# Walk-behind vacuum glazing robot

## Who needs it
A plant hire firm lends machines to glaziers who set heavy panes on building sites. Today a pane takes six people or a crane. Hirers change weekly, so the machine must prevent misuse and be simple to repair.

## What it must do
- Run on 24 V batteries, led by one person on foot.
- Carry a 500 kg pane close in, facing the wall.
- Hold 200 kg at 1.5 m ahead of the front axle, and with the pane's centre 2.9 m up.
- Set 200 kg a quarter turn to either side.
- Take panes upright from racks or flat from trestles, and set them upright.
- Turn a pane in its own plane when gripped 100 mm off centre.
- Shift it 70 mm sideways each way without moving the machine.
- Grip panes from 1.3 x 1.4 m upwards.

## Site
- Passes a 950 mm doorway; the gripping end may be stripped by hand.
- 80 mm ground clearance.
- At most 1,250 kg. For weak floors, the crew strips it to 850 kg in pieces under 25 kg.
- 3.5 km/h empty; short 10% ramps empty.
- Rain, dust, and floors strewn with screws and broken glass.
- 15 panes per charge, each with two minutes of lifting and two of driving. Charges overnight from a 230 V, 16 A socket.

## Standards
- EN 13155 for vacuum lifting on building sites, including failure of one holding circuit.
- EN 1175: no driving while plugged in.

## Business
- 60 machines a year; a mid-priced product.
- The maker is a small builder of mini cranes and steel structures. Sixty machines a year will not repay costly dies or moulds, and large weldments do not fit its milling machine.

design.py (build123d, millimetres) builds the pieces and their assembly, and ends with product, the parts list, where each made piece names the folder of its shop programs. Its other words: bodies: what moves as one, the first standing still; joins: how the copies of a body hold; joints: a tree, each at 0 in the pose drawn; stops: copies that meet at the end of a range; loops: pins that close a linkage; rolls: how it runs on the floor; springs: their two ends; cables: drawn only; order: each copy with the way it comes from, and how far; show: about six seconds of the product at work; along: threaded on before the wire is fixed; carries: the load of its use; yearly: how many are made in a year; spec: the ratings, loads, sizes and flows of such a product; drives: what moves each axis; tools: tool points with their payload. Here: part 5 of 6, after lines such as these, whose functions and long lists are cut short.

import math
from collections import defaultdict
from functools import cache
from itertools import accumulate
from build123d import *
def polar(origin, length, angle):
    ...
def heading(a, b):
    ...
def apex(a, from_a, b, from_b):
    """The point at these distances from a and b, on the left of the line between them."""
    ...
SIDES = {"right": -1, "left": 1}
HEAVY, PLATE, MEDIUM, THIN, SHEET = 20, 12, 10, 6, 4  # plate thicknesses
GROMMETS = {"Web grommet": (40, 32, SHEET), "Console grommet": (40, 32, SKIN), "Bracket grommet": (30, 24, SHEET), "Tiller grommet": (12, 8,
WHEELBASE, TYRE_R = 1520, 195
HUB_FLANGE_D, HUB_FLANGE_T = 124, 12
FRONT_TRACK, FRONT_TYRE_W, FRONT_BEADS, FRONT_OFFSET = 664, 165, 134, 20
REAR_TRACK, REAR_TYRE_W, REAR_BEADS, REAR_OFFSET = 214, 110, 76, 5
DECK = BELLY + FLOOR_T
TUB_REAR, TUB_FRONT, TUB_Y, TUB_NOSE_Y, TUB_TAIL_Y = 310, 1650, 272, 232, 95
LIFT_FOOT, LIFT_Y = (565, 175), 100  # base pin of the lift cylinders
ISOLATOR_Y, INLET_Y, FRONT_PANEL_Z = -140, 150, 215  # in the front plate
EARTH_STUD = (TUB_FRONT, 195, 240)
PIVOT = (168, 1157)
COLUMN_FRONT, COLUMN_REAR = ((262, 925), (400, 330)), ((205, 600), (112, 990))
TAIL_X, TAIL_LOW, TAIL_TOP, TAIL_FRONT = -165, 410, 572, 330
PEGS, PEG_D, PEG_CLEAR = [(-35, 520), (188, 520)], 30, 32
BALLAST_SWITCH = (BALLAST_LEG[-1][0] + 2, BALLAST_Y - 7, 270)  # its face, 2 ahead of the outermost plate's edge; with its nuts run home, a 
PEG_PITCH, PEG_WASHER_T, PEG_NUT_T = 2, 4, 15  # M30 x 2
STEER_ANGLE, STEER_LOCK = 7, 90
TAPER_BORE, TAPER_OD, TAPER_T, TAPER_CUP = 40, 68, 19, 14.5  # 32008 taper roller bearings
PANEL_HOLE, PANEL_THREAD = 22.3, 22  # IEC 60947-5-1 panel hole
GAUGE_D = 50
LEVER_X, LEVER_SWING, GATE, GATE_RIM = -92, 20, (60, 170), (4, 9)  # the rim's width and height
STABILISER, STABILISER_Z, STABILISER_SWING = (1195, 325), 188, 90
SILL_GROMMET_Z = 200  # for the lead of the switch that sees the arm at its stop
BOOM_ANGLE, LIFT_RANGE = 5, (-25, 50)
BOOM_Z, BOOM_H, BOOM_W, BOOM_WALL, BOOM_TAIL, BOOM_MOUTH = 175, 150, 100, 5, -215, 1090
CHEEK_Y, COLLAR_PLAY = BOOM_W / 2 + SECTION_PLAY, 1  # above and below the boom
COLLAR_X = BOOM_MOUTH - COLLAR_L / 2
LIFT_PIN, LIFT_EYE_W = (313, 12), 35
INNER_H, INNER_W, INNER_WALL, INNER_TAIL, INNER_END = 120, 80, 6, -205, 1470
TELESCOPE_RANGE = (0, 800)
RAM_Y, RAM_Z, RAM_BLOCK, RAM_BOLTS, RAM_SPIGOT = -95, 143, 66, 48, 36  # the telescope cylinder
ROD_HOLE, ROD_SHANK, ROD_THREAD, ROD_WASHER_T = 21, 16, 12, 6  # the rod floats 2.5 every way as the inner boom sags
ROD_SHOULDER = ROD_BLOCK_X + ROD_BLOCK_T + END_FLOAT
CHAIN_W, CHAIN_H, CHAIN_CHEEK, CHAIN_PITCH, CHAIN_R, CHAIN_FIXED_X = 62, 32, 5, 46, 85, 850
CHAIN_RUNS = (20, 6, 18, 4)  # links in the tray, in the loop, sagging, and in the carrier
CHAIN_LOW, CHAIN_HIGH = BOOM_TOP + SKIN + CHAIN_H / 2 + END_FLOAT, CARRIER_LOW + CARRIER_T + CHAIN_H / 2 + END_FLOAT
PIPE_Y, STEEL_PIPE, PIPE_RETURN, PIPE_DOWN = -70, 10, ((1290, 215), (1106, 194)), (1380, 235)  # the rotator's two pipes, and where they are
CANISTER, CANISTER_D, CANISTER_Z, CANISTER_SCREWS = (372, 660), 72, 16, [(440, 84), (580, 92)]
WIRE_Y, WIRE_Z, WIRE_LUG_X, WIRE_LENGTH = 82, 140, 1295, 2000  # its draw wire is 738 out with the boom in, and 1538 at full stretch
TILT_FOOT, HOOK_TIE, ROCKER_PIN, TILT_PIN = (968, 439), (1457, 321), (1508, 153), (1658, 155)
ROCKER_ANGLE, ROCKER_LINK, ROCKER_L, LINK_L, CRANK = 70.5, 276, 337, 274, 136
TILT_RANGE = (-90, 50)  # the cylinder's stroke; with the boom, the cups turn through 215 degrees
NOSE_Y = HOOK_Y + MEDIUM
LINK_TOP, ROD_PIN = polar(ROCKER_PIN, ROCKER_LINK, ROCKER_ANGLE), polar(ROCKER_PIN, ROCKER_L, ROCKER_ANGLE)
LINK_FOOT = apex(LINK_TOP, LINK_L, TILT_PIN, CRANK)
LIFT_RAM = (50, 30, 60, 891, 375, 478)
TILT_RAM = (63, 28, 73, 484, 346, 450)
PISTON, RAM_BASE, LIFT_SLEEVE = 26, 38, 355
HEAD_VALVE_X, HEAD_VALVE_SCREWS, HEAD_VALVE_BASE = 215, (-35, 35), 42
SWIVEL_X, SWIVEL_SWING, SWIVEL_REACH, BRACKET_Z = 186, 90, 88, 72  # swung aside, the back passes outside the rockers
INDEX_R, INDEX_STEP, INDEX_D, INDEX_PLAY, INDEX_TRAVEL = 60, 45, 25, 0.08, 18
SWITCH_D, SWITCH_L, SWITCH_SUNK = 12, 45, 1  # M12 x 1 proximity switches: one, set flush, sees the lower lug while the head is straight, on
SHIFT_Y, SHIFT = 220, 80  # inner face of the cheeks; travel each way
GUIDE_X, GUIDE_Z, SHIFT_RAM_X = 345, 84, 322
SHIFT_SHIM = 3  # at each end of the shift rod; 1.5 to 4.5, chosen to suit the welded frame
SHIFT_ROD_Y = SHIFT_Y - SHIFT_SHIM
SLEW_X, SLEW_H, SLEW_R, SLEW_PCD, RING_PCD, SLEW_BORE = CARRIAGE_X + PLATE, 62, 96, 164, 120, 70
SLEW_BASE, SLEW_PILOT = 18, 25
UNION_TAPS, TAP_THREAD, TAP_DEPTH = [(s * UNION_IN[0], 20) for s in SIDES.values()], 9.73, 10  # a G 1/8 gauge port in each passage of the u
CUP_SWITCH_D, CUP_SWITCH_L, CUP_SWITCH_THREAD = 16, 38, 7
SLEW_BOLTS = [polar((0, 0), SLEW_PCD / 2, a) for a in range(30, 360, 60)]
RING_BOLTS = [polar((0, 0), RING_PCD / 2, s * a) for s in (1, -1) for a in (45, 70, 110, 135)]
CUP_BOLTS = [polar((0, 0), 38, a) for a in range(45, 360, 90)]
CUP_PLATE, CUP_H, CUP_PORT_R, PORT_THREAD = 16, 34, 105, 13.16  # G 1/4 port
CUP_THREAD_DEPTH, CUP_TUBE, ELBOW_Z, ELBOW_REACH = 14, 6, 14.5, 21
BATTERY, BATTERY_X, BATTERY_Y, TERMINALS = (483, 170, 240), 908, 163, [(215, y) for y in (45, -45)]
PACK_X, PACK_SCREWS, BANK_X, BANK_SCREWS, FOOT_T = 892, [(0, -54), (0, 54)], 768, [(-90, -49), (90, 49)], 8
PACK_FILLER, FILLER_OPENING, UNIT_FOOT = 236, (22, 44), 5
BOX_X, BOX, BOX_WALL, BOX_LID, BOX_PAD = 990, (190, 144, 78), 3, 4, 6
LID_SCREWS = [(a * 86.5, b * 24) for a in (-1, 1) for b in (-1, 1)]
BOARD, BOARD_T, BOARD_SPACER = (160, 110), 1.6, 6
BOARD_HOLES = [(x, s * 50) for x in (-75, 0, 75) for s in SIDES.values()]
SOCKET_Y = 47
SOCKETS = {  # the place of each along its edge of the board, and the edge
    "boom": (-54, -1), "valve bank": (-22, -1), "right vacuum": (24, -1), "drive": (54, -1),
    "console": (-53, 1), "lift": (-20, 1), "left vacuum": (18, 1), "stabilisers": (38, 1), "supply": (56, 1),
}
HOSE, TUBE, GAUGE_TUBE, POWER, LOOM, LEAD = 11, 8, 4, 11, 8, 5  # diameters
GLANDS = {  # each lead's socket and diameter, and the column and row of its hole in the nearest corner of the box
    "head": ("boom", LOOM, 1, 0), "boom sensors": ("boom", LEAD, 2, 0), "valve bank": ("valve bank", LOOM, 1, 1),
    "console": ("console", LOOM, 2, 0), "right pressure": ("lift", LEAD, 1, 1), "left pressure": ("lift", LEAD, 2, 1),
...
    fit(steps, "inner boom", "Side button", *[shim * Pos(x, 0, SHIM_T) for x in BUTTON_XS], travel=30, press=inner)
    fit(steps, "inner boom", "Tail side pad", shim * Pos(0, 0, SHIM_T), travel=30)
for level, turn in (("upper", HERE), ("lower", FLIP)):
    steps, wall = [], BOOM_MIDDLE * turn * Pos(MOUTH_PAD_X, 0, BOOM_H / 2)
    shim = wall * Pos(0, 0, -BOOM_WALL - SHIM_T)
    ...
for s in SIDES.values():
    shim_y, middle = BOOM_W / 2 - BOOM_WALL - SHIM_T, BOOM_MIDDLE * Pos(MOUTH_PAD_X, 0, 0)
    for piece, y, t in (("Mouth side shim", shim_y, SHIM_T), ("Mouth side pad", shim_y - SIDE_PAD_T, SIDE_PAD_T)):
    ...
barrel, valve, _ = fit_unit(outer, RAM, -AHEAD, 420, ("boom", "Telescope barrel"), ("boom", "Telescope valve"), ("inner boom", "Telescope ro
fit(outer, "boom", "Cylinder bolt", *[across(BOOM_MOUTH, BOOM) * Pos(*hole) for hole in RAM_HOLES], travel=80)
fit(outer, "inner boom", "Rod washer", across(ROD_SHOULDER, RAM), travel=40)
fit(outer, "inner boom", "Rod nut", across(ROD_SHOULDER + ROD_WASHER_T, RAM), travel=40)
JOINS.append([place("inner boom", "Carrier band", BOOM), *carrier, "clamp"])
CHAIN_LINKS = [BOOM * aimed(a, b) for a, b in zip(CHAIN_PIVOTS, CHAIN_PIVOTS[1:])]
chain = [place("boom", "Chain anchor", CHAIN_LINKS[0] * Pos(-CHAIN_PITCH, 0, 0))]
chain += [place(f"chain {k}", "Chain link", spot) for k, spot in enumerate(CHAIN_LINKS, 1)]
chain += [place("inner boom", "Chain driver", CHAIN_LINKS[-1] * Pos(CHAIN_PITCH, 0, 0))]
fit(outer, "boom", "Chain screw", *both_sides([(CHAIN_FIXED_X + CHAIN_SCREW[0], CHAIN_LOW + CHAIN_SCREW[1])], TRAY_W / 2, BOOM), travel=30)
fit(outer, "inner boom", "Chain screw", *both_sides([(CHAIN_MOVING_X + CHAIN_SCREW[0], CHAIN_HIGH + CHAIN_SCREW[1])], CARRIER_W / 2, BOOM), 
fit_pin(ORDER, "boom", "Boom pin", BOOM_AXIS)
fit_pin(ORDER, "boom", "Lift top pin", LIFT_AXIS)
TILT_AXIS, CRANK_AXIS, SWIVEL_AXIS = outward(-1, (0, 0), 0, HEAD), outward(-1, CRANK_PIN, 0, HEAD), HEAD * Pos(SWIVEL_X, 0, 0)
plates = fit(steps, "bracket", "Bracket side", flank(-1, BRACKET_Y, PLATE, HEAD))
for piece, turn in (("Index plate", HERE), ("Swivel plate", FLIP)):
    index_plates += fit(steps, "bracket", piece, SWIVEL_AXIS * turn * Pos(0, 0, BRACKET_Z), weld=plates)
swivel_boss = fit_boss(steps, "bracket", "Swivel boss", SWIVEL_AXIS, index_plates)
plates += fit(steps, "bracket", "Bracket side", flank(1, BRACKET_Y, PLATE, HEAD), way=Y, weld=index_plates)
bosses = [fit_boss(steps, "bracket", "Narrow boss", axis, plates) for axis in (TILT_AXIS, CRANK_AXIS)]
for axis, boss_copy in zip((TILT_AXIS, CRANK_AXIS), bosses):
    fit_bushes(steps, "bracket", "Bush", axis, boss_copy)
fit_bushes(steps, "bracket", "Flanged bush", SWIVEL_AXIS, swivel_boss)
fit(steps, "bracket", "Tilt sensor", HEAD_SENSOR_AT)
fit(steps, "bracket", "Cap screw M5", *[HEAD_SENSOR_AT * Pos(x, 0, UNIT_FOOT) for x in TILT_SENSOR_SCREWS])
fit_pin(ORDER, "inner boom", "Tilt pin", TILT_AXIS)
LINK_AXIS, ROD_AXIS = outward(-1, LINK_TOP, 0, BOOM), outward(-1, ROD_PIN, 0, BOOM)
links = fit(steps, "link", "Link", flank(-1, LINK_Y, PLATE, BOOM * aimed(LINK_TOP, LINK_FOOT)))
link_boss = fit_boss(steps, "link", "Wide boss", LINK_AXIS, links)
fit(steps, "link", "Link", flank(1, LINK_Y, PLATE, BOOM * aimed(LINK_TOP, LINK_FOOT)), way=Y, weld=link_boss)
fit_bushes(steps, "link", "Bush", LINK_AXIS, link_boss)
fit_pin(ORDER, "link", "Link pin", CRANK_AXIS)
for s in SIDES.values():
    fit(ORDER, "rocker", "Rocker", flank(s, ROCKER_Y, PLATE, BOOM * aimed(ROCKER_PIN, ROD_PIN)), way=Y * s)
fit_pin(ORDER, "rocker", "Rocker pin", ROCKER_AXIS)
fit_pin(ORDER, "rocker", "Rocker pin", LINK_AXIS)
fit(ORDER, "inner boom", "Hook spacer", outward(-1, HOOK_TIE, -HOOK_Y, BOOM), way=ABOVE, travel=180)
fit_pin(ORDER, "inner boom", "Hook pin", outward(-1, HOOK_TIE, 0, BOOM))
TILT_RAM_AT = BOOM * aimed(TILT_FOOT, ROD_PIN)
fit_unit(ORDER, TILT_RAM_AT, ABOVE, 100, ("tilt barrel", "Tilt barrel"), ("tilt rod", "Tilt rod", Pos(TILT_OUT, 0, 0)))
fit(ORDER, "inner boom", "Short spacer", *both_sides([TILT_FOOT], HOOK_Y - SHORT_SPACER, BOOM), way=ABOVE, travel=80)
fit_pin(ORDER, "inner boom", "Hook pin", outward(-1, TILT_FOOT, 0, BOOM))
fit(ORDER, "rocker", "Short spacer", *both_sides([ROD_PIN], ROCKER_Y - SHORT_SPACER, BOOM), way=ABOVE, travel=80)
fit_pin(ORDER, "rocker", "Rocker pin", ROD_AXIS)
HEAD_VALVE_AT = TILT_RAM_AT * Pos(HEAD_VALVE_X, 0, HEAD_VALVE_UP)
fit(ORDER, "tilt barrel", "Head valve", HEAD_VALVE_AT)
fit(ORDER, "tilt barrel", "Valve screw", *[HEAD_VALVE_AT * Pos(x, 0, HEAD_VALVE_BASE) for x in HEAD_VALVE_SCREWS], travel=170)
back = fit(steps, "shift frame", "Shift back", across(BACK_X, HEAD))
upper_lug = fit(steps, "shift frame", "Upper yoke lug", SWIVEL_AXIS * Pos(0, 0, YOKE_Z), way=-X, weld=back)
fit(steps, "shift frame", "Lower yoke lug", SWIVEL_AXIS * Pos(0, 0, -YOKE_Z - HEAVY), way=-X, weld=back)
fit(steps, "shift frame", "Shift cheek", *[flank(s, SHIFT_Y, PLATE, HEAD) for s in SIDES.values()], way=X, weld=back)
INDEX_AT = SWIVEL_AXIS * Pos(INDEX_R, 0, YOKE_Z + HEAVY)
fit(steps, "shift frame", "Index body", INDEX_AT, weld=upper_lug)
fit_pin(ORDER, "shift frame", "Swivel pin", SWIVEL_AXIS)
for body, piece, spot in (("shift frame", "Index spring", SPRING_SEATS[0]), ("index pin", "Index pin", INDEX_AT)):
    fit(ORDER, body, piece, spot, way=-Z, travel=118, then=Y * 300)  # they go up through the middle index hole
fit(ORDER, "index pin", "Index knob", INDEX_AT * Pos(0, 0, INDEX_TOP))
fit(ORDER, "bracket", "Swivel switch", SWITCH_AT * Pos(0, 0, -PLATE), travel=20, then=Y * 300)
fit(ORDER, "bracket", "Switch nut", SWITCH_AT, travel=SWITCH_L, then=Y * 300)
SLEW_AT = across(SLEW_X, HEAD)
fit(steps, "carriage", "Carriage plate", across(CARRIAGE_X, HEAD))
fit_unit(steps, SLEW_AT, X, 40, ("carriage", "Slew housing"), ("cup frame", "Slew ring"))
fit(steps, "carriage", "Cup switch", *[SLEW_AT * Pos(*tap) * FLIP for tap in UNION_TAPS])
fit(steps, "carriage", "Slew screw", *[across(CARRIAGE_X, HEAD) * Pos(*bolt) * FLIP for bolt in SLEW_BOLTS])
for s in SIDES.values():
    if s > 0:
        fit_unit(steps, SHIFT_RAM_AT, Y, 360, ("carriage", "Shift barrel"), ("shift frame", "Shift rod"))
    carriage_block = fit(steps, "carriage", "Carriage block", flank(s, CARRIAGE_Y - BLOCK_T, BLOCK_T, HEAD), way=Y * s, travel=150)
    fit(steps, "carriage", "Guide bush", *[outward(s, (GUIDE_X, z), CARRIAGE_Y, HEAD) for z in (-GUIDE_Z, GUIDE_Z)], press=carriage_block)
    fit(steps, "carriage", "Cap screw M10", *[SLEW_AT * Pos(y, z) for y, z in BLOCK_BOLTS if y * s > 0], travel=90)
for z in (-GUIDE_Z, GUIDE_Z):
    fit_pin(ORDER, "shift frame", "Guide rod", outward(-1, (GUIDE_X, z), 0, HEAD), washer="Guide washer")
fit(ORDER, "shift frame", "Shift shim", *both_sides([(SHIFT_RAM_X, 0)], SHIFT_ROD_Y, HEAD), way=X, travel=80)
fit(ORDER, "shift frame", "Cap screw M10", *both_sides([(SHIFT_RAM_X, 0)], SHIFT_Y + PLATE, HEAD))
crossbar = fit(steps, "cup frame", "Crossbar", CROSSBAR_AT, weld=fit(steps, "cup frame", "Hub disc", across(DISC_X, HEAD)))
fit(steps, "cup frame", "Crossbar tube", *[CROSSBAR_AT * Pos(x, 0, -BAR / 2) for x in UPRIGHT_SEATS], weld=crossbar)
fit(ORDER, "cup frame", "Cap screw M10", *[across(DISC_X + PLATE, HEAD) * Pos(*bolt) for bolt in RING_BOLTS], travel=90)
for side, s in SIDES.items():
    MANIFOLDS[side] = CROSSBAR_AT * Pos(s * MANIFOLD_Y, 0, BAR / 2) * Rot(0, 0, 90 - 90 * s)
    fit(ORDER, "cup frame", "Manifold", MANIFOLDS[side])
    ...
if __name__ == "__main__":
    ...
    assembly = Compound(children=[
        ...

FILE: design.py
        *[at * make_cap_screw(8, 20) for at in AT["Cup screw"]],  # Cup screw
        *[at * make_elbow() for at in AT["Elbow"]],  # Elbow
        *[at * make_clamp_lever() for at in AT["Clamp lever"]],  # Clamp lever
        *[at * make_cap_screw(12, 120) for at in AT["Upright bolt"]],  # Upright bolt
    ])


# ---------------------------------------------------------------- the product
GREEN, BLACK, ZINC = "#3fa83c paint", "#1c1e22 paint", "zinc steel"
S355, S235, DC01, ACETAL, PIN_STEEL = "structural steel S355", "mild steel S235", "steel DC01", "acetal (POM)", "alloy steel 42CrMo4"

MADE = {
    (S355, GREEN): [
        "Floor", "Right sill", "Left sill", "Rear bulkhead", "Middle bulkhead", "Front plate", "Column plate", "Front web", "Rear web", "Pivot boss", "Lift lug", "Tail side", "Tail lid", "Tail end",
        "Head tube", "Ballast peg", "Axle saddle", "Shelf post", "Upper stabiliser lug", "Lower stabiliser lug", "Stabiliser stop", "Stabiliser rest", "Boom tube", "Boom collar", "Boom cap",
        "Right cheek", "Left cheek", "Pivot ring", "Lift boss", "Cylinder block", "Plug cap", "Battery stop", "Sill flange", "Ballast bar", "Switch bracket",
    ],
    (S235, GREEN): ["Hood tab", "Guard", "Guard web", "Chain tray", "Hose loop"],
    (S355, BLACK): [
        "Kingpin", "Axle block", "Tiller hub", "Tiller gusset", "Rear hub", "Inner tube", "Inner cap", "Hook plate", "Nose plate", "Rod block", "Wide boss", "Narrow boss", "Swivel boss", "Rocker", "Link",
        "Bracket side", "Index plate", "Upper yoke lug", "Lower yoke lug", "Shift back", "Shift cheek", "Carriage block", "Carriage plate", "Hub disc", "Crossbar", "Upright", "Cup stem",
        "Index body", "Crossbar tube", "Upright tube", "Upright brace", "Tiller sleeve", "Console bracket", "Swivel plate", "Wire lug",
    ],
    (S235, BLACK): ["Tiller", "Chain carrier", "Carrier post", "Upright sleeve"],
    (DC01, "#2a2e35 paint"): ["Console top", "Console front", "Right console side", "Left console side", "Console flank"],
    (S235, "#b9c0c6 paint"): ["Outer ballast", "Inner ballast"],
    (S355, ZINC): ["Shelf", "Stabiliser arm", "Roller stub", "Pin washer", "Short spacer", "Long spacer", "Hook spacer", "Guide washer", "Battery clamp"],
    ("galvanised steel DX51D", ZINC): [f"{plan} shim" for plan in PAD_PLANS],
    (PIN_STEEL, "chrome"): list(PIN_LENGTHS),
    (PIN_STEEL, "blackened steel"): ["Index pin"],
    ("stainless steel 304", "stainless steel"): ["Index spring"],
    (ACETAL, "#3a3d42 plastic"): ["Roller", "Mouth pad", "Tail pad", "Side plug", "Side button", "Mouth side pad", "Tail side pad"],
    ("ABS", "#3fa83c plastic"): ["Hood"],
    ("FR4", "green"): ["Control board"],
}
# Screws in tapped steel are set with threadlocker, which is not listed as a join
STANDARD = {
    "Pin screw": "ISO10642 M8x20", "Wheel bolt": "ISO4017 M12x20", "Axle bolt": "ISO4762 M12x40", "Upright bolt": "ISO4762 M12x120", "Cap screw M10": "ISO4762 M10x30", "Slew screw": "ISO4762 M10x25",
    "Cylinder bolt": "ISO4762 M8x70", "Tiller bolt": "ISO4762 M8x80", "Cup screw": "ISO4762 M8x20", "Cap screw M8": "ISO4762 M8x16", "Cap screw M6": "ISO4762 M6x16", "Canister screw": "ISO4762 M6x20",
    "Valve screw": "ISO4762 M6x50", "Cap screw M5": "ISO4762 M5x10", "Manifold screw": "ISO4762 M5x30", "Board screw": "ISO4762 M3x12", "Button screw M8": "ISO7380 M8x16",
    "Button screw M6": "ISO7380 M6x12", "Chain screw": "ISO7380 M6x10", "Guard screw": "ISO7380 M6x10", "Pad screw": "ISO10642 M6x16", "Insert": "INSERT M6x6",
    "Earth nut": "ISO7040 M6", "Tiller nut": "ISO7040 M8", "Rod nut": "ISO7040 M12", "Switch nut": "ISO4035 M12x1", "Wheel bearing inner": "BEARING 6205", "Wheel bearing outer": "BEARING 6205",
}


def thread(male, d, pitch, start, end):
    return {"male": male, "d": d, "pitch": pitch, "from": list(start), "to": list(end)}


def tapped(d, pitch, points, z0, z1):
    return [thread(False, d, pitch, (*p, z0), (*p, z1)) for p in points]


def unit(name, **pieces):
    """The pieces of one bought unit: finish, material, grams and threads of each."""
    return {piece.replace("_", " "): {"bought": name, "finish": finish, "material": material, "grams": grams, **({"threads": threads[0]} if threads else {})} for piece, (finish, material, grams, *threads) in pieces.items()}


ON_AXIS = [(0, 0)]
PANEL_BARREL = [thread(True, PANEL_THREAD, 1.5, (0, 0, 0), (0, 0, -14))]
SWITCH_THREAD = [thread(True, SWITCH_D, 1, (0, 0, 0), (0, 0, SWITCH_L))]
ROD_END_THREAD = [(LIFT_RAM[3] - LIFT_SLEEVE + x, 0, 0) for x in (0, 40)]
CHAIN_THREADS = [[thread(False, 6, 1, (x, s * w / 2, z), (x, s * (CHAIN_W / 2 - CHAIN_CHEEK), z)) for s in SIDES.values()] for (x, z), w in zip(CHAIN_END_SCREWS, CHAIN_END_WIDTHS)]
BUSH_STRIP = "mild steel strip with sintered bronze and PTFE lining"
BOUGHT = [
    unit("PTFE-lined plain bush 25 x 28 x 25", Bush=("tin-plated steel", BUSH_STRIP, 23)),
    unit("PTFE-lined plain bush 30 x 34 x 30", Main_bush=("tin-plated steel", BUSH_STRIP, 45)),
    unit("PTFE-lined plain bush 40 x 44 x 30", Guide_bush=("tin-plated steel", BUSH_STRIP, 60)),
    unit("PTFE-lined flanged plain bush 30 x 34 x 26", Flanged_bush=("tin-plated steel", BUSH_STRIP, 46)),
    unit("taper roller bearing 32008, 40 x 68 x 19", Taper_cup=("ground steel", "bearing steel 100Cr6", 89), Taper_cone=("ground steel", "bearing steel 100Cr6", 181)),
    unit("rotary shaft seal 50 x 68 x 8, type A, nbr", Kingpin_seal=("black rubber", "rubber NBR", 22)),
    unit("bearing lock nut KM8, M40 x 1.5, self-locking", Kingpin_nut=(ZINC, "steel", 85, tapped(TAPER_BORE, 1.5, ON_AXIS, 0, 9))),
    unit("Nilos ring 32008 AV", Kingpin_cover=(ZINC, "steel", 8)),
    unit("R-clip of 4 mm spring wire, DIN 11024, for a 20 mm pin", Peg_clip=(ZINC, "spring steel", 16)),
    unit("detent pin 12 x 80 with ring", Lock_pin=("blackened steel", "steel", 85)),
    unit("mushroom knob 30 with M5 x 8 stud", Index_knob=("black plastic", "PA6", 12, [thread(True, 5, 0.8, (0, 0, 0), (0, 0, -8))])),
    unit("adjustable clamping lever M12 x 70, lever 108 mm", Clamp_lever=(BLACK, "steel", 320, [thread(True, 12, 1.75, (0, 0, 0), (0, 0, -70))])),
    unit("push-in elbow G1/4 with O-ring, 6 mm tube", Elbow=("nickel", "brass", 22, [thread(True, PORT_THREAD, 1.337, (0, 0, 0), (0, 0, -7))])),
    unit(f"pack of steel shim washers 10.5 x 20, made up to {SHIFT_SHIM} thick", Shift_shim=(ZINC, "steel", 5)),
    unit("push-in manifold, one 8 mm tube to three of 6 mm", Manifold=("black plastic", "PBT", 60)),
    unit("plain washer 31 x 56 x 4, ISO 7089", Peg_washer=(ZINC, "steel", 54)),
    unit("hexagon thin nut M30 x 2, ISO 8675", Peg_nut=(ZINC, "steel", 125, tapped(PEG_D, PEG_PITCH, ON_AXIS, 0, PEG_NUT_T))),
    unit("heavy washer 13 x 30 x 6, DIN 7349", Rod_washer=(ZINC, "steel", 27)),
    unit("serrated lock washer 6.4, DIN 6798 A", Earth_washer=(ZINC, "spring steel", 0.4)),
    unit("ring screw M6 x 16, turned by hand", Hood_screw=("blackened steel", "steel", 12, [thread(True, 6, 1, (0, 0, 0), (0, 0, -16))])),
    unit("steel band clamp 20 x 1", Carrier_band=(BLACK, "spring steel", 45)),
    unit("self-adhesive EPDM foam pad, 12 thick when free", Battery_foam=("black rubber", "foam", 1)),
    unit("large plain washer 6.4 x 18 x 1.6, painted", Hood_washer=(GREEN, "steel", 2.8)),
    unit("hexagon weld nut M8, DIN 929", Weld_nut=(BLACK, "mild steel", 5, tapped(8, 1.25, ON_AXIS, 0, 6.5))),
    unit("weld stud M6 x 16, ISO 13918 PT", Earth_stud=("copper", "mild steel", 4, [thread(True, 6, 1, (0, 0, 1), (0, 0, 16))])),
    unit(f"weld-on clamp for 10 mm pipe, {-PIPE_Y - NOSE_Y:g} mm to its axis", Pipe_clamp=(BLACK, "mild steel", 40)),
    unit(f"weld-on clamp for 10 mm pipe, {-PIPE_Y - INNER_W / 2:g} mm to its axis", Tall_pipe_clamp=(BLACK, "mild steel", 55)),
    *[unit(f"open grommet for a {hole} mm hole in {t} mm sheet, bore {bore}", **{name: ("black rubber", "rubber EPDM", round(0.2 * hole))}) for name, (hole, bore, t) in GROMMETS.items()],
    unit("spacer sleeve 3.2 x 6 x 6", Board_spacer=("white plastic", "PA6", 0.2)),
    unit("wheel 16 x 6.50-8, foam-filled block tyre on a 4 x 100 steel rim, 900 kg", Front_rim=("#a9a9a6 paint", "steel", 4200), Front_tyre=("black rubber", "rubber", 12000)),
    unit("wheel 15 x 4.5-8, 390 across, foam-filled 12-ply block tyre on a 4 x 100 steel rim, 600 kg", Rear_rim=("#a9a9a6 paint", "steel", 2800), Rear_tyre=("black rubber", "rubber", 7500)),
    unit(
        "transaxle gear motor 24 V 1.2 kW with 40:1 gearbox, differential, Hall sensors and spring brake",
        Transaxle=("#55585c paint", "aluminium and steel", 32000), Drive_hub=("blackened steel", "steel", 3000, tapped(12, 1.75, WHEEL_BOLTS, 0, -HUB_FLANGE_T)),
    ),
    unit("tiller head 24 V with butterfly throttle and belly switch", Tiller_head=("#25282b plastic", "PA6-GF30", 1900), Throttle=("#e0a010 plastic", "PA6", 50)),
    unit(
        "hydraulic cylinder 50/30 x 375 with counterbalance valve and pressure transducer, bushed eyes for 25 mm pins, 200 bar",
        Lift_barrel=(BLACK, "steel", 6200), Lift_rod=("chrome", "steel, hard chromed", 3200, [thread(True, LIFT_RAM[1], 2, *ROD_END_THREAD)]), Lift_rod_end=(BLACK, "steel", 2600, [thread(False, LIFT_RAM[1], 2, *ROD_END_THREAD)]),
    ),
    unit(
        "hydraulic cylinder 40/25 x 800 with holding valve, front flange, 200 bar",
        Telescope_barrel=(BLACK, "steel", 8500, [thread(False, 8, 1.25, (RAM_FLANGE_X, y - RAM_Y, z - RAM_Z), (RAM_FLANGE_X - PLATE, y - RAM_Y, z - RAM_Z)) for y, z in RAM_HOLES]),
        Telescope_valve=(ZINC, "steel", 1300), Telescope_rod=("chrome", "steel, hard chromed", 4500, [thread(True, ROD_THREAD, 1.75, (ROD_SHOULDER + 2, 0, 0), (ROD_SHOULDER + 24, 0, 0))]),
    ),
    unit(
        "hydraulic cylinder 63/28 x 346 with valve pad, bushed eyes for 25 mm pins, 200 bar",
        Tilt_barrel=(BLACK, "steel", 6400, tapped(6, 1, [(HEAD_VALVE_X + x, 0) for x in HEAD_VALVE_SCREWS], HEAD_VALVE_UP, HEAD_VALVE_UP - 10)), Tilt_rod=("chrome", "steel, hard chromed", 3300),
    ),
    unit(
        "hydraulic cylinder 32/20 x 160, through rod, 200 bar",
        Shift_barrel=(BLACK, "steel", 1300), Shift_rod=("chrome", "steel, hard chromed", 1100, [thread(False, 10, 1.5, (0, 0, s * SHIFT_ROD_Y), (0, 0, s * (SHIFT_ROD_Y - 22))) for s in SIDES.values()]),
    ),
    unit(
        "worm slewing drive 62:1, self-locking, with 20 cm3 orbital motor and two-passage rotary union with push-in fittings for 8 mm tube and G1/8 gauge ports",
        Slew_housing=(BLACK, "cast iron", 8000, tapped(10, 1.5, SLEW_BOLTS, 0, SLEW_BASE - 2) + tapped(TAP_THREAD, 0.907, UNION_TAPS, 0, TAP_DEPTH)),
        Slew_ring=("blackened steel", "steel", 6000, tapped(10, 1.5, RING_BOLTS, SLEW_H, SLEW_H - 22)),
    ),
    unit("hydraulic selector valve, two services, with holding valves and restrictors, 24 V 20 W", Head_valve=("aluminium", "aluminium", 3200)),
    unit("hydraulic power pack 24 V 2 kW, 5 l/min, 200 bar relief, 5 l tank, return filter", Power_pack=("#3b3f45 paint", "steel and aluminium", 19000)),
    unit("hydraulic valve bank, four proportional 4/3 valves, 24 V 20 W coils, with bypass compensator", Valve_bank=("aluminium", "aluminium and steel", 7500)),
    unit(
        "suction cup 300 mm for glass, G1/4 port, 2.5 kN in shear at -75 kPa",
        Cup_plate=("#22252a paint", "aluminium", 1900, tapped(8, 1.25, CUP_BOLTS, 0, -CUP_THREAD_DEPTH) + tapped(PORT_THREAD, 1.337, [(CUP_PORT_R, 0)], -4, -CUP_PLATE)), Cup_seal=("black rubber", "rubber EPDM", 450),
    ),
    unit("AGM traction battery 12 V 150 Ah, M8 terminals", Battery=("#4a4d52 plastic", "PP and lead", 44000)),
    unit("traction controller 24 V 150 A with brake output, enable input and speed limit input", Traction_controller=("#2c4a8c plastic", "aluminium", 900)),
    unit("main contactor 24 V 250 A", Main_contactor=("black plastic", "PA6", 650)),
    unit("fuse holder with 200 A fuse and fused taps of 15 A and 30 A", Fuse_holder=("black plastic", "PA6", 180)),
    unit("battery charger 24 V 25 A, sealed, with its own input and output fuses, and a drive inhibit contact that is open while it has mains", Charger=("aluminium", "aluminium", 2600)),
    unit("charging inlet, two poles and earth, 16 A, IP67 with cap, a separate 24 V contact that any plug opens, and moulded-in leads, 22 mm hole", Charging_inlet=("black plastic", "PA6", 45, PANEL_BARREL)),
    unit("diaphragm vacuum pump 24 V 40 W, 30 l/min, to -85 kPa, with check valve", Vacuum_pump=("#8b9096 paint", "aluminium", 900)),
    unit("vacuum valve block: filter with water trap, bistable 3/2 valve with two coils 24 V 8 W, and vacuum switch with two set points on the tank side", Vacuum_valve=("brass", "brass", 750)),
    unit("electronic vacuum switch G1/8 with O-ring, 24 V, PNP, on beyond -60 kPa", Cup_switch=("black plastic", "PA6 and brass", 25, [thread(True, TAP_THREAD, 0.907, (0, 0, 0), (0, 0, -CUP_SWITCH_THREAD))])),
    unit("vacuum tank 2 l", Vacuum_tank=("#2f5fa8 paint", "steel", 1700)),
    unit("inclinometer 360 degrees, 24 V, 0.5 to 4.5 V output", Tilt_sensor=("black plastic", "PA6", 120)),
    unit(f"draw-wire length sensor {WIRE_LENGTH} mm, 24 V, 0.5 to 4.5 V output", Length_sensor=("aluminium", "aluminium", 350)),
    unit("inductive proximity switch M12 x 1, 24 V, flush, 4 mm, NO", Swivel_switch=("nickel", "brass", 30, SWITCH_THREAD)),
    unit("inductive proximity switch M12 x 1, full metal, IP69K, 24 V, flush, 4 mm, NO", Sealed_switch=("stainless steel", "stainless steel", 30, SWITCH_THREAD)),
    unit("self-powered warning horn 105 dB and flasher 24 V, with back-up cell, sounding while a dry contact closes its trigger input, 22 mm hole", Alarm=("#e0a010 plastic", "PC", 220, PANEL_BARREL)),
    unit("battery charge meter 24 V, 22 mm hole", Battery_meter=("black plastic", "PC", 30, PANEL_BARREL)),
    unit(
        "enclosure 190 x 144 x 78, IP65, with split cable glands and brass inserts",
        Control_box=("grey plastic", "PC", 380, tapped(3, 0.5, BOARD_HOLES, BOX_PAD, BOX_PAD - 5) + tapped(5, 0.8, LID_SCREWS, BOX[2], BOX[2] - 9)),
    ),
    unit("lid with moulded-in gasket, for the enclosure 190 x 144", Box_lid=("grey plastic", "PC", 130)),
    unit("latching emergency stop button for a 22 mm hole, 2 NC", Stop_body=("yellow plastic", "PA6", 42, PANEL_BARREL), Stop_head=("red plastic", "PA6", 14)),
    unit("panel key switch 22 mm, 2 positions, 1 NO", Key_switch=("nickel", "zinc", 60, PANEL_BARREL)),
    unit("panel selector switch 22 mm, 5 positions, with resistor ladder", Selector=("black plastic", "PA6", 45, PANEL_BARREL)),
    unit("panel push button 22 mm with full shroud, 1 NO", Release_button=("black plastic", "PA6", 35, PANEL_BARREL)),
    unit("panel push button 22 mm, green, 1 NO", Grip_button=("#2f9a45 plastic", "PA6", 35, PANEL_BARREL)),
    unit("battery isolator 24 V 250 A, 22 mm hole", Isolator=("red plastic", "PA6", 180, PANEL_BARREL)),
    unit("single-axis lever control with cranked handle, spring centred, Hall output", Lever_base=("black plastic", "PA6", 150, PANEL_BARREL), Lever=("#3a3632 plastic", "steel", 120)),
    unit("panel nut M22 x 1.5", Panel_nut=("grey plastic", "PA6", 4, tapped(PANEL_THREAD, 1.5, ON_AXIS, 0, 6))),
    unit("flush vacuum gauge 50 mm, -1 to 0 bar", Vacuum_gauge=("#55585c paint", "steel", 90, [thread(True, GAUGE_D, 1.5, (0, 0, 0), (0, 0, -20))])),
    unit("gauge ring nut M50 x 1.5", Gauge_ring=("grey plastic", "PA6", 8, tapped(GAUGE_D, 1.5, ON_AXIS, 0, 6))),
    unit("document canister 72 x 290, with brass inserts", Canister=("black plastic", "HDPE", 350, [thread(False, 6, 1, (x, CHEEK_Y, z), (x, CHEEK_Y - 12, z)) for x, z in CANISTER_SCREWS])),
    unit(
        "cable chain 52 x 27 inside, radius 85, with end brackets and their brass inserts",
        Chain_link=("black plastic", "PA6", 36), Chain_anchor=("black plastic", "PA6", 45, CHAIN_THREADS[0]), Chain_driver=("black plastic", "PA6", 40, CHAIN_THREADS[1]),
    ),
]
PIECES = {piece: {"folder": piece.lower().replace(" ", "_"), "material": material, "finish": finish} for (material, finish), pieces in MADE.items() for piece in pieces}
PIECES |= {piece: {"bought": name, **({"finish": ZINC} if name.startswith("ISO") else {})} for piece, name in STANDARD.items()}
for pieces in BOUGHT:
    PIECES |= pieces
PIECES["Peg clip"]["flexible"] = True
PIECES["Carrier band"]["flexible"] = True
PIECES["Rear axle"]["finish"] = "blackened steel"


def lift_pose(angle):
    """The lift cylinder's swing and its rod's travel."""
    top = polar(PIVOT, math.hypot(*LIFT_PIN), heading(PIVOT, LIFT_TOP) + angle)
    return heading(LIFT_FOOT, top) - heading(LIFT_FOOT, LIFT_TOP), math.dist(LIFT_FOOT, top) - math.dist(LIFT_FOOT, LIFT_TOP)


def wrist_pose(angle):
    """The turn of the rocker, of the link on the rocker and of the tilt cylinder, and its rod's travel."""
    foot = polar(TILT_PIN, CRANK, heading(TILT_PIN, LINK_FOOT) + angle)
    top = apex(ROCKER_PIN, ROCKER_LINK, foot, LINK_L)
    rocker = heading(ROCKER_PIN, top) - ROCKER_ANGLE
    eye = polar(ROCKER_PIN, ROCKER_L, ROCKER_ANGLE + rocker)
    return rocker, heading(top, foot) - heading(LINK_TOP, LINK_FOOT) - rocker, heading(TILT_FOOT, eye) - heading(TILT_FOOT, ROD_PIN), math.dist(TILT_FOOT, eye) - math.dist(TILT_FOOT, ROD_PIN)


def spans(pose, low, high):
    return [[round(min(values), 2), round(max(values), 2)] for values in zip(*[pose(angle) for angle in range(low, high + 1)])]


def joint(name, kind, on, moves, spot, travel=None, axis=None, **more):
    """About or along the spot's z axis, unless another is given."""
    return {"name": name, "type": kind, "on": on, "moves": moves, "at": numbers(spot.position), "axis": numbers(axis or spot.z_axis.direction), **({"range": list(travel)} if travel else {}), **more}


def stops(name, travel, *copies):
    return [{"joint": name, "at": end, "between": list(copies)} for end in travel]


BARREL_SWING, _ = spans(lift_pose, *LIFT_RANGE)
ROCKER_SWING, LINK_SWING, TILT_BARREL_SWING, _ = spans(wrist_pose, *TILT_RANGE)
LIFT_STROKE, TILT_STROKE = [(-out, ram[4] - out) for out, ram in ((LIFT_OUT, LIFT_RAM), (TILT_OUT, TILT_RAM))]
STEER_RANGE = (-STEER_LOCK - STEER_ANGLE, STEER_LOCK - STEER_ANGLE)
LOCK_DRAWN = 100
JOINTS = [
    joint("steer", "hinge", "frame", "steering", Pos(0, 0, TAIL_TOP), STEER_RANGE, holds_by="hand"),
    joint("lift", "hinge", "frame", "boom", BOOM_AXIS, LIFT_RANGE),
    joint("telescope", "slide", "boom", "inner boom", BOOM_MIDDLE * Pos(COLLAR_X, 0, 0), TELESCOPE_RANGE, AHEAD),
    joint("tilt", "hinge", "inner boom", "bracket", TILT_AXIS, TILT_RANGE),
    joint("rocker", "hinge", "inner boom", "rocker", ROCKER_AXIS, ROCKER_SWING),
    joint("link", "hinge", "rocker", "link", LINK_AXIS, LINK_SWING),
    joint("tilt cylinder", "hinge", "inner boom", "tilt barrel", outward(-1, TILT_FOOT, 0, BOOM), TILT_BARREL_SWING),
    joint("tilt rod", "slide", "tilt barrel", "tilt rod", TILT_RAM_AT * Pos(TILT_RAM[5], 0, 0), TILT_STROKE, TILT_RAM_AT.x_axis.direction),
    joint("swivel", "hinge", "bracket", "shift frame", SWIVEL_AXIS, (-SWIVEL_SWING, SWIVEL_SWING), after={"index": INDEX_TRAVEL}, holds_by=["Index pin-1", "Index plate-1"]),
    joint("index", "slide", "shift frame", "index pin", INDEX_AT, (0, INDEX_TRAVEL)),
    joint("shift", "slide", "shift frame", "carriage", HEAD * Pos(GUIDE_X, 0, 0), (-SHIFT, SHIFT), Y),
    joint("rotate", "hinge", "carriage", "cup frame", SLEW_AT * Pos(0, 0, SLEW_H / 2)),
    joint("lever", "hinge", "frame", "lever", LEVER_AT * Pos(0, 0, LEVER_PIVOT), (-LEVER_SWING, LEVER_SWING), Y, holds_by=["Lever-1", "Lever base-1"]),  # a spring in its base centres it
]
STOPS = [
    {"joint": "steer", "at": STEER_RANGE[0], "between": [*gusset, tail[1]]}, {"joint": "steer", "at": STEER_RANGE[1], "between": [*gusset, tail[0]]},
    *stops("telescope", TELESCOPE_RANGE, "Telescope rod-1", "Telescope barrel-1"), *stops("tilt rod", TILT_STROKE, "Tilt rod-1", "Tilt barrel-1"),
    *stops("swivel", (-SWIVEL_SWING, SWIVEL_SWING), "Shift back-1", "Index plate-1"), *stops("shift", (-SHIFT, SHIFT), "Shift rod-1", "Shift barrel-1"),
    *stops("lever", (-LEVER_SWING, LEVER_SWING), "Lever-1", "Lever base-1"),
    *stops("index", [0], "Index knob-1", "Index body-1"), *stops("index", [INDEX_TRAVEL], "Index pin-1", "Index body-1"),
]
LOOPS = [
    {"between": ["link", "bracket"], "at": numbers(CRANK_AXIS.position), "axis": numbers(Y)},
    {"between": ["tilt rod", "rocker"], "at": numbers(ROD_AXIS.position), "axis": numbers(Y)},
]

for k, (side, s) in enumerate(SIDES.items(), 1):
    ram, hinge = aimed(LIFT_FOOT, LIFT_TOP, s * LIFT_Y), STABILISER_AT[side]
    JOINTS += [
        joint(f"{side} drive", "hinge", "frame", f"{side} front wheel", Pos(WHEELBASE, s * FRONT_TRACK / 2, TYRE_R), axis=Y),
        joint(f"{side} rear wheel", "hinge", "steering", f"{side} rear wheel", STEERING * Pos(0, s * REAR_TRACK / 2, TYRE_R), axis=STEERING.y_axis.direction),
        joint(f"{side} lift cylinder", "hinge", "frame", f"{side} lift barrel", ram, BARREL_SWING, -Y),
        joint(f"{side} lift rod", "slide", f"{side} lift barrel", f"{side} lift rod", ram * Pos(LIFT_RAM[5], 0, 0), LIFT_STROKE, ram.x_axis.direction),
        joint(f"{side} lock", "slide", "frame", f"{side} lock", AT["Lock pin"][k - 1], (0, LOCK_DRAWN), loose=True),  # its ball detent keeps it in until it is pulled
        joint(f"{side} stabiliser", "hinge", "frame", f"{side} stabiliser", hinge, (0, STABILISER_SWING), after={f"{side} lock": LOCK_DRAWN}, holds_by=[f"Lock pin-{k}", f"Stabiliser arm-{k}"]),
        joint(f"{side} roller", "hinge", f"{side} stabiliser", f"{side} roller", AT["Roller"][k - 1]),
    ]
    STOPS += stops(f"{side} lift rod", LIFT_STROKE, f"Lift rod-{k}", f"Lift barrel-{k}")
    STOPS += [{"joint": f"{side} stabiliser", "at": end, "between": [f"Stabiliser arm-{k}", stop]} for end, stop in zip((0, STABILISER_SWING), STABILISER_STOPS[side])]
    LOOPS.append({"between": [f"{side} lift rod", "boom"], "at": [LIFT_TOP[0], s * LIFT_Y, LIFT_TOP[1]], "axis": numbers(Y)})


def chain_bends(rolled=0):
    ways = [180, *chain_headings(rolled)]
    return [a - b for a, b in zip(ways, ways[1:])]


for k, (spot, bend) in enumerate(zip(CHAIN_LINKS, chain_bends()), 1):
    back = -10 if k > 1 else 0
    JOINTS.append(joint(f"chain {k}", "hinge", f"chain {k - 1}" if k > 1 else "boom", f"chain {k}", spot, (back - bend, math.ceil(CHAIN_BEND) - bend), Y, limp=True))
LOOPS.append({"between": [f"chain {len(CHAIN_LINKS)}", "inner boom"], "at": numbers(AT["Chain driver"][0].position), "axis": numbers(Y)})


def run_out(rolled, **others):
    free = [sum(CHAIN_RUNS[:2]) + k for k in (3, 12)]
    links = {f"chain {k}": round(now - drawn, 3) for k, (now, drawn) in enumerate(zip(chain_bends(rolled), chain_bends()), 1) if k not in free}
    return {"move": {"telescope": 2 * CHAIN_PITCH * rolled, **links, **others}, "seconds": 0.3, "steady": True}


# ---------------------------------------------------------------- cables and hoses
# Rails
#   MAINS   230 V on the inlet's sealed lead to the charger only, which has its own fuses; the earth goes to a bare stud of its own on the frame
#   BAT     two 12 V 150 Ah batteries in series, a 200 A fuse at the plus pole and the isolator in the minus lead: 24 V, on 35 mm2 cable
#           the charger feeds it on 4 mm2 through the fuse holder's 30 A tap, and its minus lies behind the isolator
#   DRIVE   BAT through the main contactor: traction controller (65 A, and 150 A for seconds) and power pack (110 A)
#   +24V    the fuse holder's 15 A tap, on 2.5 mm2 to the board, which fuses each branch for its 0.75 mm2 cores:
#           each vacuum pump (1.7 A) 3 A; buttons, alarm and meter (1 A) 2 A; sensors (0.15 A) 1 A; logic 1 A; stop chain (2.7 A) 5 A
#   +24S    the stop chain, through the key switch and both stop buttons: contactor coil (0.5 A), pack relay (0.5 A), valve coils (0.8 A, two at a time), release coils (0.7 A)
#   ENABLE  +24S through the charger's inhibit contact and the inlet's own contact to the traction controller: with a plug in, live or dead, the machine does not drive
#   +5V     the board's switching regulator, 0.1 A: microcontroller, lever and selector
# A stop button drops +24S, so the contactor opens, the brake closes and the valves centre; the vacuum stays on.
# Holding does not depend on the microcontroller. Each pump is run by the switch on its tank, between -75 and -68 kPa. The valves stay where they
# were last put, with or without power: the grip button joins cups to tanks. Release, which shuts the tanks and vents the cups, takes the key and both
# shrouded buttons, one in each lead of the coils; the microcontroller closes the coils' way to earth when both have been held for 2 s.
# The circuits are crossed: each has the end cups of one upright and the middle cup of the other, so either alone surrounds the pane's centre and
# holds 675 kg upright at -75 kPa. Above 270 kg that is less than twice the load at -60 kPa, and EN 13155 asks for slings, through the hub disc's holes.
# The alarm is armed by a latching relay, which the grip coils' line sets and the release coils' line resets. A second relay is held only while both cup switches
# read beyond -60 kPa and the microcontroller's pulses retrigger a 0.5 s timer. When it drops, the horn sounds, from its own cell if need be: on a leak,
# a kinked tube or a valve that did not shift, on overload, and when the battery, a fuse or the microcontroller fails.
# Load chart, from both lift pressures, boom angle, boom length, head angle and the swivel switch: 500 kg drawn in, 350 half out and 250 at full stretch,
# and half of that with the head swivelled. With a swivelled pane the boom goes above the level only while both stabiliser switches see their legs out.
# Beyond the chart the alarm sounds, and only the moves that draw the load in or lower it are let through.
# No pane is raised unless both ballast switches see their plates.
# Travel is held to 0.2 m/s with a pane on, the boom above 15 degrees or a leg out, and when the FULL_SPEED line is broken.
# Drivers and inputs
#   transaxle motor                 traction controller, two power cables; its brake and Hall sensors by the controller's own lead
#   throttle and belly switch       traction controller, by the lead through the tiller
#   contactor, pack relay, charger's inhibit contact, traction enable and speed limit   "drive" socket
#   lift, telescope, head, rotate   eight coils of the valve bank ("valve bank" socket)
#   lift pressures                  a transducer in each cylinder's valve ("lift" socket)
#   boom angle and length           inclinometer and draw-wire sensor ("boom" socket)
#   tilt or shift, head straight, head angle, vacuum at the cups   coil of the head valve, swivel switch, inclinometer and both cup switches ("boom" socket, by eight cores through the cable chain)
#   legs out                        a switch in each stabiliser's stop ("stabilisers" socket)
#   ballast hung                    a switch ahead of each stack ("boom" socket for the right, "lift" socket for the left)
#   each vacuum circuit             pump, grip and release coils, and tank switch ("right vacuum" and "left vacuum" sockets, wired alike)
#   lever, selector, buttons, key switch, alarm, meter and both stop buttons   "console" socket
RUBBER, RED, BLUE = "black rubber", "#c8201c plastic", "#1f5f86 plastic"
CIRCUITS = {"right": BLUE, "left": RED}  # the coiled hoses take the colour of their upright
COIL_R, COIL_TURNS = 24, 10
WRAP, WRAP_PITCH, DRAW_WIRE = 5, 20, 1
CABLES = []


def carried(body, frame=HERE):
    return lambda *points: [(body, (frame * Pos(*point)).position) for point in points]


on_frame, on_boom, on_inner, on_steering = carried("frame"), carried("boom", BOOM), carried("inner boom", BOOM), carried("steering", STEERING)
on_valve, on_bracket, on_shift, on_carriage = carried("tilt barrel", HEAD_VALVE_AT), carried("bracket", HEAD), carried("shift frame", HEAD), carried("carriage", HEAD)
on_cups = carried("cup frame", HEAD)


def swept(corners, radius):
    """Stations along a line through corners (body, point), each rounded as widely as its neighbours allow."""
    legs = [b[1] - a[1] for a, b in zip(corners, corners[1:])]
    angles = [0, *[math.radians(u.get_angle(v)) for u, v in zip(legs, legs[1:])], 0]
    reach = [math.tan(angle / 2) for angle in angles]
    stations = [(*corners[0], legs[0])]
    for k, (body, corner) in enumerate(corners[1:-1], 1):
        r = min(max(radius, 10 / max(reach[k], 1e-3)), *[legs[i].length / max(reach[i] + reach[i + 1], 1e-9) for i in (k - 1, k)])
        way, count = legs[k - 1].normalized(), math.ceil(angles[k] / 0.6)
        inward = (legs[k] - way * legs[k].dot(way)).normalized() if angles[k] > 0.01 else Vector()
        for i in range(count + 1):
            a = angles[k] * i / max(count, 1)
            point = corner + way * r * (math.sin(a) - reach[k]) + inward * r * (1 - math.cos(a))
            if (point - stations[-1][1]).length > 3 and (point - corners[-1][1]).length > 3:
                stations.append((body, point, way * math.cos(a) + inward * math.sin(a)))
    return [*stations, (*corners[-1], legs[-1])]


def lay(d, finish, stations):
    CABLES.append({"d": d, "finish": finish, "through": [[body, [round(v, 2) for v in point], numbers(way.normalized())] for body, point, way in stations]})


def run(d, finish, *runs, radius=None):
    lay(d, finish, swept(sum(runs, []), radius or 4.5 * d))


def arch(start, top, *over):
    """Up from a terminal, and on over other places at one height."""
    return on_frame(start, *[(*p[:2], top) for p in (start, *over)])


def hop(d, finish, start, end, top, *over):
    run(d, finish, arch(start, top, *over, end), on_frame(end))


def terminal(piece, x, y, z, k=0):
    return tuple((AT[piece][k] * Pos(x, y, z)).position)


def from_board(lead):
    """Up from its plug, and out through its gland."""
    (x, side), hole = SOCKETS[GLANDS[lead][0]], gland(lead)
    out = math.copysign(1, x)
    return carried("frame", BOX_AT)((x, side * SOCKET_Y, BOX_PAD + BOARD_SPACER + BOARD_T), (x, side * SOCKET_Y, hole.Z), hole - X * out * 12, hole + X * out * 24)


def level(start, *over):
    """On from a run's end over other places at its height."""
    return start + on_frame(*[(*p[:2], start[-1][1].Z) for p in over])


def beside(corners, y, row):
    """The corners of a line that lies in a bundle, so far to the left of its middle and so far above it."""
    line = []
    for k, (body, point) in enumerate(corners):
        way = sum(((b[1] - a[1]).normalized() for a, b in zip(corners[max(k - 1, 0):], corners[max(k - 1, 0) + 1:k + 2])), Vector())
        up = way.cross(Y).normalized()
        line.append((body, point + up.cross(way).normalized() * y + up * row))
    return line


def wrap(corners, radius, half_w, half_h):
    """Spiral wrap round a bundle."""
    middle, stations = swept(corners, radius), []
    reach = list(accumulate(((b[1] - a[1]).length for a, b in zip(middle, middle[1:])), initial=0))
    for i in range(int(6 * reach[-1] / WRAP_PITCH)):
        gone = i * WRAP_PITCH / 6
        k = max(n for n, length in enumerate(reach) if length <= gone)
        (body, a, way_a), (other, b, way_b) = middle[k:k + 2]
        share = (gone - reach[k]) / (reach[k + 1] - reach[k])
        way = (way_a.normalized() * (1 - share) + way_b.normalized() * share).normalized()
        up = way.cross(Y).normalized()
        left, (c, s) = up.cross(way), polar((0, 0), 1, 60 * i)
        stations.append((body if share < 0.5 else other, a + (b - a) * share + left * half_w * c + up * half_h * s, up * half_h * c - left * half_w * s + way * WRAP_PITCH / math.tau))
    lay(WRAP, "black plastic", stations)


def in_column(depth, y, *heights):
    """So far behind the column's front edge."""
    (x, z), way = COLUMN_FRONT[0], math.radians(heading(*COLUMN_FRONT))
    return on_frame(*[(x + (h - z) / math.tan(way) + depth / math.sin(way), y, h) for h in heights])


# Power
LINK_A, MINUS, PLUS, LINK_B = [terminal("Battery", *point, BATTERY[2] + 16, k) for k in (0, 1) for point in TERMINALS]
FUSE_OUT, FUSE_IN = [terminal("Fuse holder", 0, y, 38) for y in (-28, 28)]
BOARD_TAP, CHARGER_TAP = [terminal("Fuse holder", 0, y, 30) for y in (-8, 8)]
CONTACTOR_OUT, CONTACTOR_IN = [terminal("Main contactor", 0, y, 94) for y in (-14, 14)]
MOTOR_A, MOTOR_B, DRIVE_MINUS, DRIVE_PLUS = [terminal("Traction controller", *post) for post in TRACTION_POSTS]
ISOLATOR_OUT, ISOLATOR_IN = [terminal("Isolator", 0, 10, -depth) for depth in (56, 40)]
MOTOR_BOX = Vector(WHEELBASE + MOTOR_AT[0], -95, TYRE_R + MOTOR_AT[1] + 80)
FILLER_X, RELAY_TOP = PACK_X + PACK_FILLER, DECK + PACK_Z + 94


def down_to_pack(x, y, top, end):
    """Down beside the oil filler, and back under the shelf."""
    return on_frame((FILLER_X + x, y, top), (FILLER_X + x, y, 338), (PACK_X + 50, y, 338), (PACK_X - 50, end[1], 338), (*end[:2], 338), end)


hop(POWER, RED, LINK_A, LINK_B, 450, (1158, -60), (1158, 60))
hop(POWER, RED, PLUS, FUSE_IN, 440)
hop(POWER, RED, FUSE_OUT, CONTACTOR_IN, 495)
hop(POWER, RED, CONTACTOR_OUT, DRIVE_PLUS, 494)
run(POWER, RED, arch(CONTACTOR_OUT, 494), down_to_pack(4, -32, 494, (PACK_X + PACK_RELAY[1] - 15, -6, RELAY_TOP - 1)))
run(POWER, RUBBER, arch(DRIVE_MINUS, 480, (1230, 50)), down_to_pack(8, 32, 480, terminal("Power pack", -95, 8, PACK_Z + 57)))
run(POWER, RUBBER, arch(MINUS, 434, (1230, -192), (1385, -192)), on_frame((1520, -170, 385), (*ISOLATOR_IN[:2], 325), ISOLATOR_IN))
run(POWER, RUBBER, on_frame(ISOLATOR_OUT, (*ISOLATOR_OUT[:2], 315), (1470, -20, 395), (1350, 0, 466), (*DRIVE_MINUS[:2], 466), DRIVE_MINUS))
for d, start, y, over in ((POWER, MOTOR_A, 24, (1385, 10)), (POWER, MOTOR_B, 4, (1378, -8)), (LOOM, terminal("Traction controller", 16, -29, 56), -20, (1385, -45))):
    box = MOTOR_BOX + Y * y
    run(d, RUBBER, arch(start, 456, over), on_frame(box + Z * 55, box))
for finish, y, end in ((RED, 68, CHARGER_TAP), (RUBBER, 56, DRIVE_MINUS)):
    run(LEAD, finish, arch(terminal("Charger", -44, y, 70), 300, (1166, y + 45)), on_frame((1166, y + 45, 464), (*end[:2], 464), end))
inlet_back, inlet_clear = [terminal("Charging inlet", 0, 0, -depth) for depth in (34, 66)]
mains_in = terminal("Charger", 33, 40, 70)
run(LOOM, RUBBER, on_frame(inlet_back), arch(inlet_clear, 280, (1530, 124), (1335, 124), mains_in), on_frame(mains_in))
plug_contact, inhibit_in = terminal("Charging inlet", 0, 7, -34), terminal("Charger", 22, 60, 70)
run(LEAD, RUBBER, on_frame(plug_contact), arch((1600, *plug_contact[1:]), 292, (1530, 124), (1335, 124), inhibit_in), on_frame(inhibit_in))  # puts the inlet's contact in series with the charger's
run(GAUGE_TUBE, "#9db82a plastic", on_frame(inlet_back, inlet_clear, (inlet_clear[0], INLET_Y + 20, EARTH_STUD[2]), (TUB_FRONT - 3, INLET_Y + 20, EARTH_STUD[2]), (TUB_FRONT - 3, EARTH_STUD[1] - 5, EARTH_STUD[2])))  # earth

# Control board
for lead, finish, top, end in (
    ("plus", RED, 430, BOARD_TAP), ("minus", RUBBER, 442, DRIVE_MINUS), ("contactor", RUBBER, 466, terminal("Main contactor", -16, -20, 80)), ("traction", RUBBER, 440, terminal("Traction controller", -16, -29, 56)),
):
    start = from_board(lead)
    run(LEAD, finish, start, on_frame((1165, start[-1][1].Y, top), (*end[:2], top), end))
start = from_board("power pack")[:-1]
run(LEAD, RUBBER, level(start, (FILLER_X - 14, start[-1][1].Y)), down_to_pack(-14, -40, 375, (PACK_X + PACK_RELAY[0] + 15, 0, RELAY_TOP)))
start, end = from_board("charger"), terminal("Charger", -44, -68, 70)
run(LEAD, RUBBER, level(start, (1166, start[-1][1].Y), (1166, -113)), arch(end, 300, (1166, -113))[::-1])
for side, s in SIDES.items():
    start, through_sill = from_board(f"{side} stabiliser"), carried("frame", SILL_GROMMET[s])
    run(
        LEAD, RUBBER, start, on_frame((1142, start[-1][1].Y, 478), (1215, s * 172, 478), (1225, s * 226, 400), (1225, s * 226, SILL_GROMMET_Z + 10)), through_sill((0, 0, -30), (0, 0, 36)),
        carried("frame", LEG_SWITCH_AT[side])((0, 0, SWITCH_L + 26), (0, 0, SWITCH_L)),
    )
    start = from_board(f"{side} ballast")
    run(  # out behind the hood's rear edge, and forward again to the switch
        LEAD, RUBBER, level(start, (625, start[-1][1].Y)),
        on_frame((605, s * 58, 330), (470, s * 58, 310), (402, s * 110, 310), (405, s * 166, 310), (490, s * 225, 310), (522, s * BALLAST_SWITCH[1], 310)),
        carried("frame", BALLAST_SWITCH_AT[s])((0, 0, SWITCH_L + 39), (0, 0, SWITCH_L)),
    )
start, end = from_board("valve bank"), terminal("Valve bank", BANK_SOCKET[0], BANK_SOCKET[1] + 6, BANK_SOCKET[2])
run(LOOM, RUBBER, start, on_frame(end))

# Oil from the pack, under the shelf and round its end to the valve bank, and from there down between the lift cylinders
for s in SIDES.values():
    port, end = Vector(terminal("Power pack", 0, s * PACK_PORT_Y, PACK_Z + 82)), Vector(terminal("Valve bank", -BANK_L / 2 - 22, s * PACK_PORT_Y, BANK_INLET_Z))
    run(HOSE, RUBBER, on_frame(port, port + Z * 40, (end.X - 45, end.Y, port.Z + 40), end - X * 45, end))


def from_bank(row, y, z):
    """From a port on the side of its lane, over and down behind the bank."""
    port = terminal("Valve bank", BANK_PORT_XS[row], math.copysign(BANK_PORT_Y, y), BANK_H + 22)
    top, down = port[2] + 38 + 12 * row, 590 - 12 * (row // 2)
    return arch(port, top, (down, y)) + on_frame((down, y, z))


def past_bank(start, y, top=446):
    """Along the side of the valve bank, and in towards the column."""
    return level(start, (560, start[-1][1].Y)) + on_frame((470, y, top))

for side, s in SIDES.items():
    on_barrel = carried(f"{side} lift barrel", aimed(LIFT_FOOT, LIFT_TOP, s * LIFT_Y))
    for row, lane, y in ((0, 18, 12), (1, 6, -12)):  # a tee on each lift port feeds both cylinders; it is not drawn
        run(HOSE, RUBBER, from_bank(row, lane, 345), on_frame((490, s * 36 + y, 345)), on_barrel((280, y, 58), (LIFT_RAM[5] - 127, y, 58)))
    start = from_board(f"{side} pressure")
    run(LEAD, RUBBER, level(start, (625, start[-1][1].Y)), on_frame((600, 52, 385), (500, s * 52, 385)), on_barrel((270, 0, LIFT_SENSOR[1]), (LIFT_SENSOR[0], 0, LIFT_SENSOR[1])))


def column_loop(depth, y, low):
    """Up the column, out in a loop and back over the boom's pivot; depth is the place in the bundle."""
    (_, foot), (_, top) = in_column(66, y, low, 915)
    loop = shifted([(foot.X, foot.Z), (top.X, top.Z), (385, 955), (345, 1105), *[(p.X, p.Z) for _, p in on_boom((105, 0, 62), (-70, 0, 62))]], depth)
    return in_column(66 + depth, y, low) + [("frame" if k < 4 else "boom", Vector(x, y, z)) for k, (x, z) in enumerate(loop) if k]


def up_to_boom(row, depth, y, low):
    return from_bank(row, y, low) + column_loop(depth, y, low)


(_, knee), *loop, (_, over_pivot) = column_loop(0, 0, 384)[1:5]
wrap([("frame", (knee + loop[0][1]) / 2), *loop, ("boom", (loop[1][1] + over_pivot) / 2)], 70, 31, 25)
for row, y, (x, z) in ((0, -18, (-50, 0)), (1, -6, (-75, 40))):  # telescope
    tail = -170 - 0.6 * z
    run(HOSE, RUBBER, up_to_boom(row, 12, y, 372), on_boom((tail, -95, 50), (tail, RAM_Y - 34, RAM_Z + z), (x, RAM_Y - 34, RAM_Z + z)), radius=70)


def through_chain(d, finish, start, depth, y, flank_z, row, *runs):
    """From the column round the boom's tail, along its left flank and through the chain to the carrier."""
    tail, side, turn = -125 - 1.1 * (flank_z - 160), BOOM_W / 2 + 7, y + 18
    z = CHAIN_LOW - row
    feed = on_boom(
        (tail, 95, 62 - depth), (tail, side + 8, flank_z), (20, side, flank_z), (800, side, flank_z), (905, 132 - turn, z), (1016 - turn, 132 - turn, z), (1016 - turn, y, z), (CHAIN_FIXED_X + CHAIN_PITCH / 2, y, z),
    )
    links = [(f"chain {k}", (link * Pos(CHAIN_PITCH / 2, y, row)).position, link.x_axis.direction) for k, link in enumerate(CHAIN_LINKS, 1)]
    beyond = on_inner((CHAIN_MOVING_X + CHAIN_PITCH / 2, y, CHAIN_HIGH + row)) + sum(runs, [])
    lay(d, finish, swept(start + feed, 70) + links + swept(beyond, 5 * d))


# Three wrapped bundles at the head: all lines under the tilt pin, the shift's hoses and the vacuum switches' leads over the swivel, and the rest in a loop under it
UNDER_WRIST = on_inner((1480, 0, 84), (1620, 0, 62)) + on_bracket((75, 0, -62))
OVER_SWIVEL = on_bracket((145, 22, 112)) + on_shift((190, 40, 212), (300, 40, 212), (308, 30, 140))
UNDER_SWIVEL = on_bracket((130, 0, -50), (138, 0, -132)) + on_shift((290, -40, -272)) + on_carriage((385, -70, -215))
wrap(UNDER_WRIST, 70, 24, 19)
wrap(OVER_SWIVEL, 60, 16, 16)
wrap([("bracket", (UNDER_SWIVEL[0][1] + UNDER_SWIVEL[1][1] * 3) / 4), *UNDER_SWIVEL[1:]], 80, 19, 19)

# Rotator: hoses as far as the carrier, two steel pipes down the right of the nose, and hoses again
PIPE_START = 1090
PIPES = [
    [(1175, -18, PIPE_TOP), (1218, PIPE_Y, PIPE_TOP), *[(x, PIPE_Y, z) for x, z in PIPE_RETURN], (PIPE_RETURN[1][0], PIPE_Y, 124), (1290, PIPE_Y, 110), (1335, PIPE_Y, 108)],
    [(1215, -6, PIPE_TOP), (1265, PIPE_Y, PIPE_TOP - 4), (1340, PIPE_Y, 315), (PIPE_DOWN[0], PIPE_Y, PIPE_DOWN[1] + 21), (PIPE_DOWN[0], PIPE_Y, 150)],
]
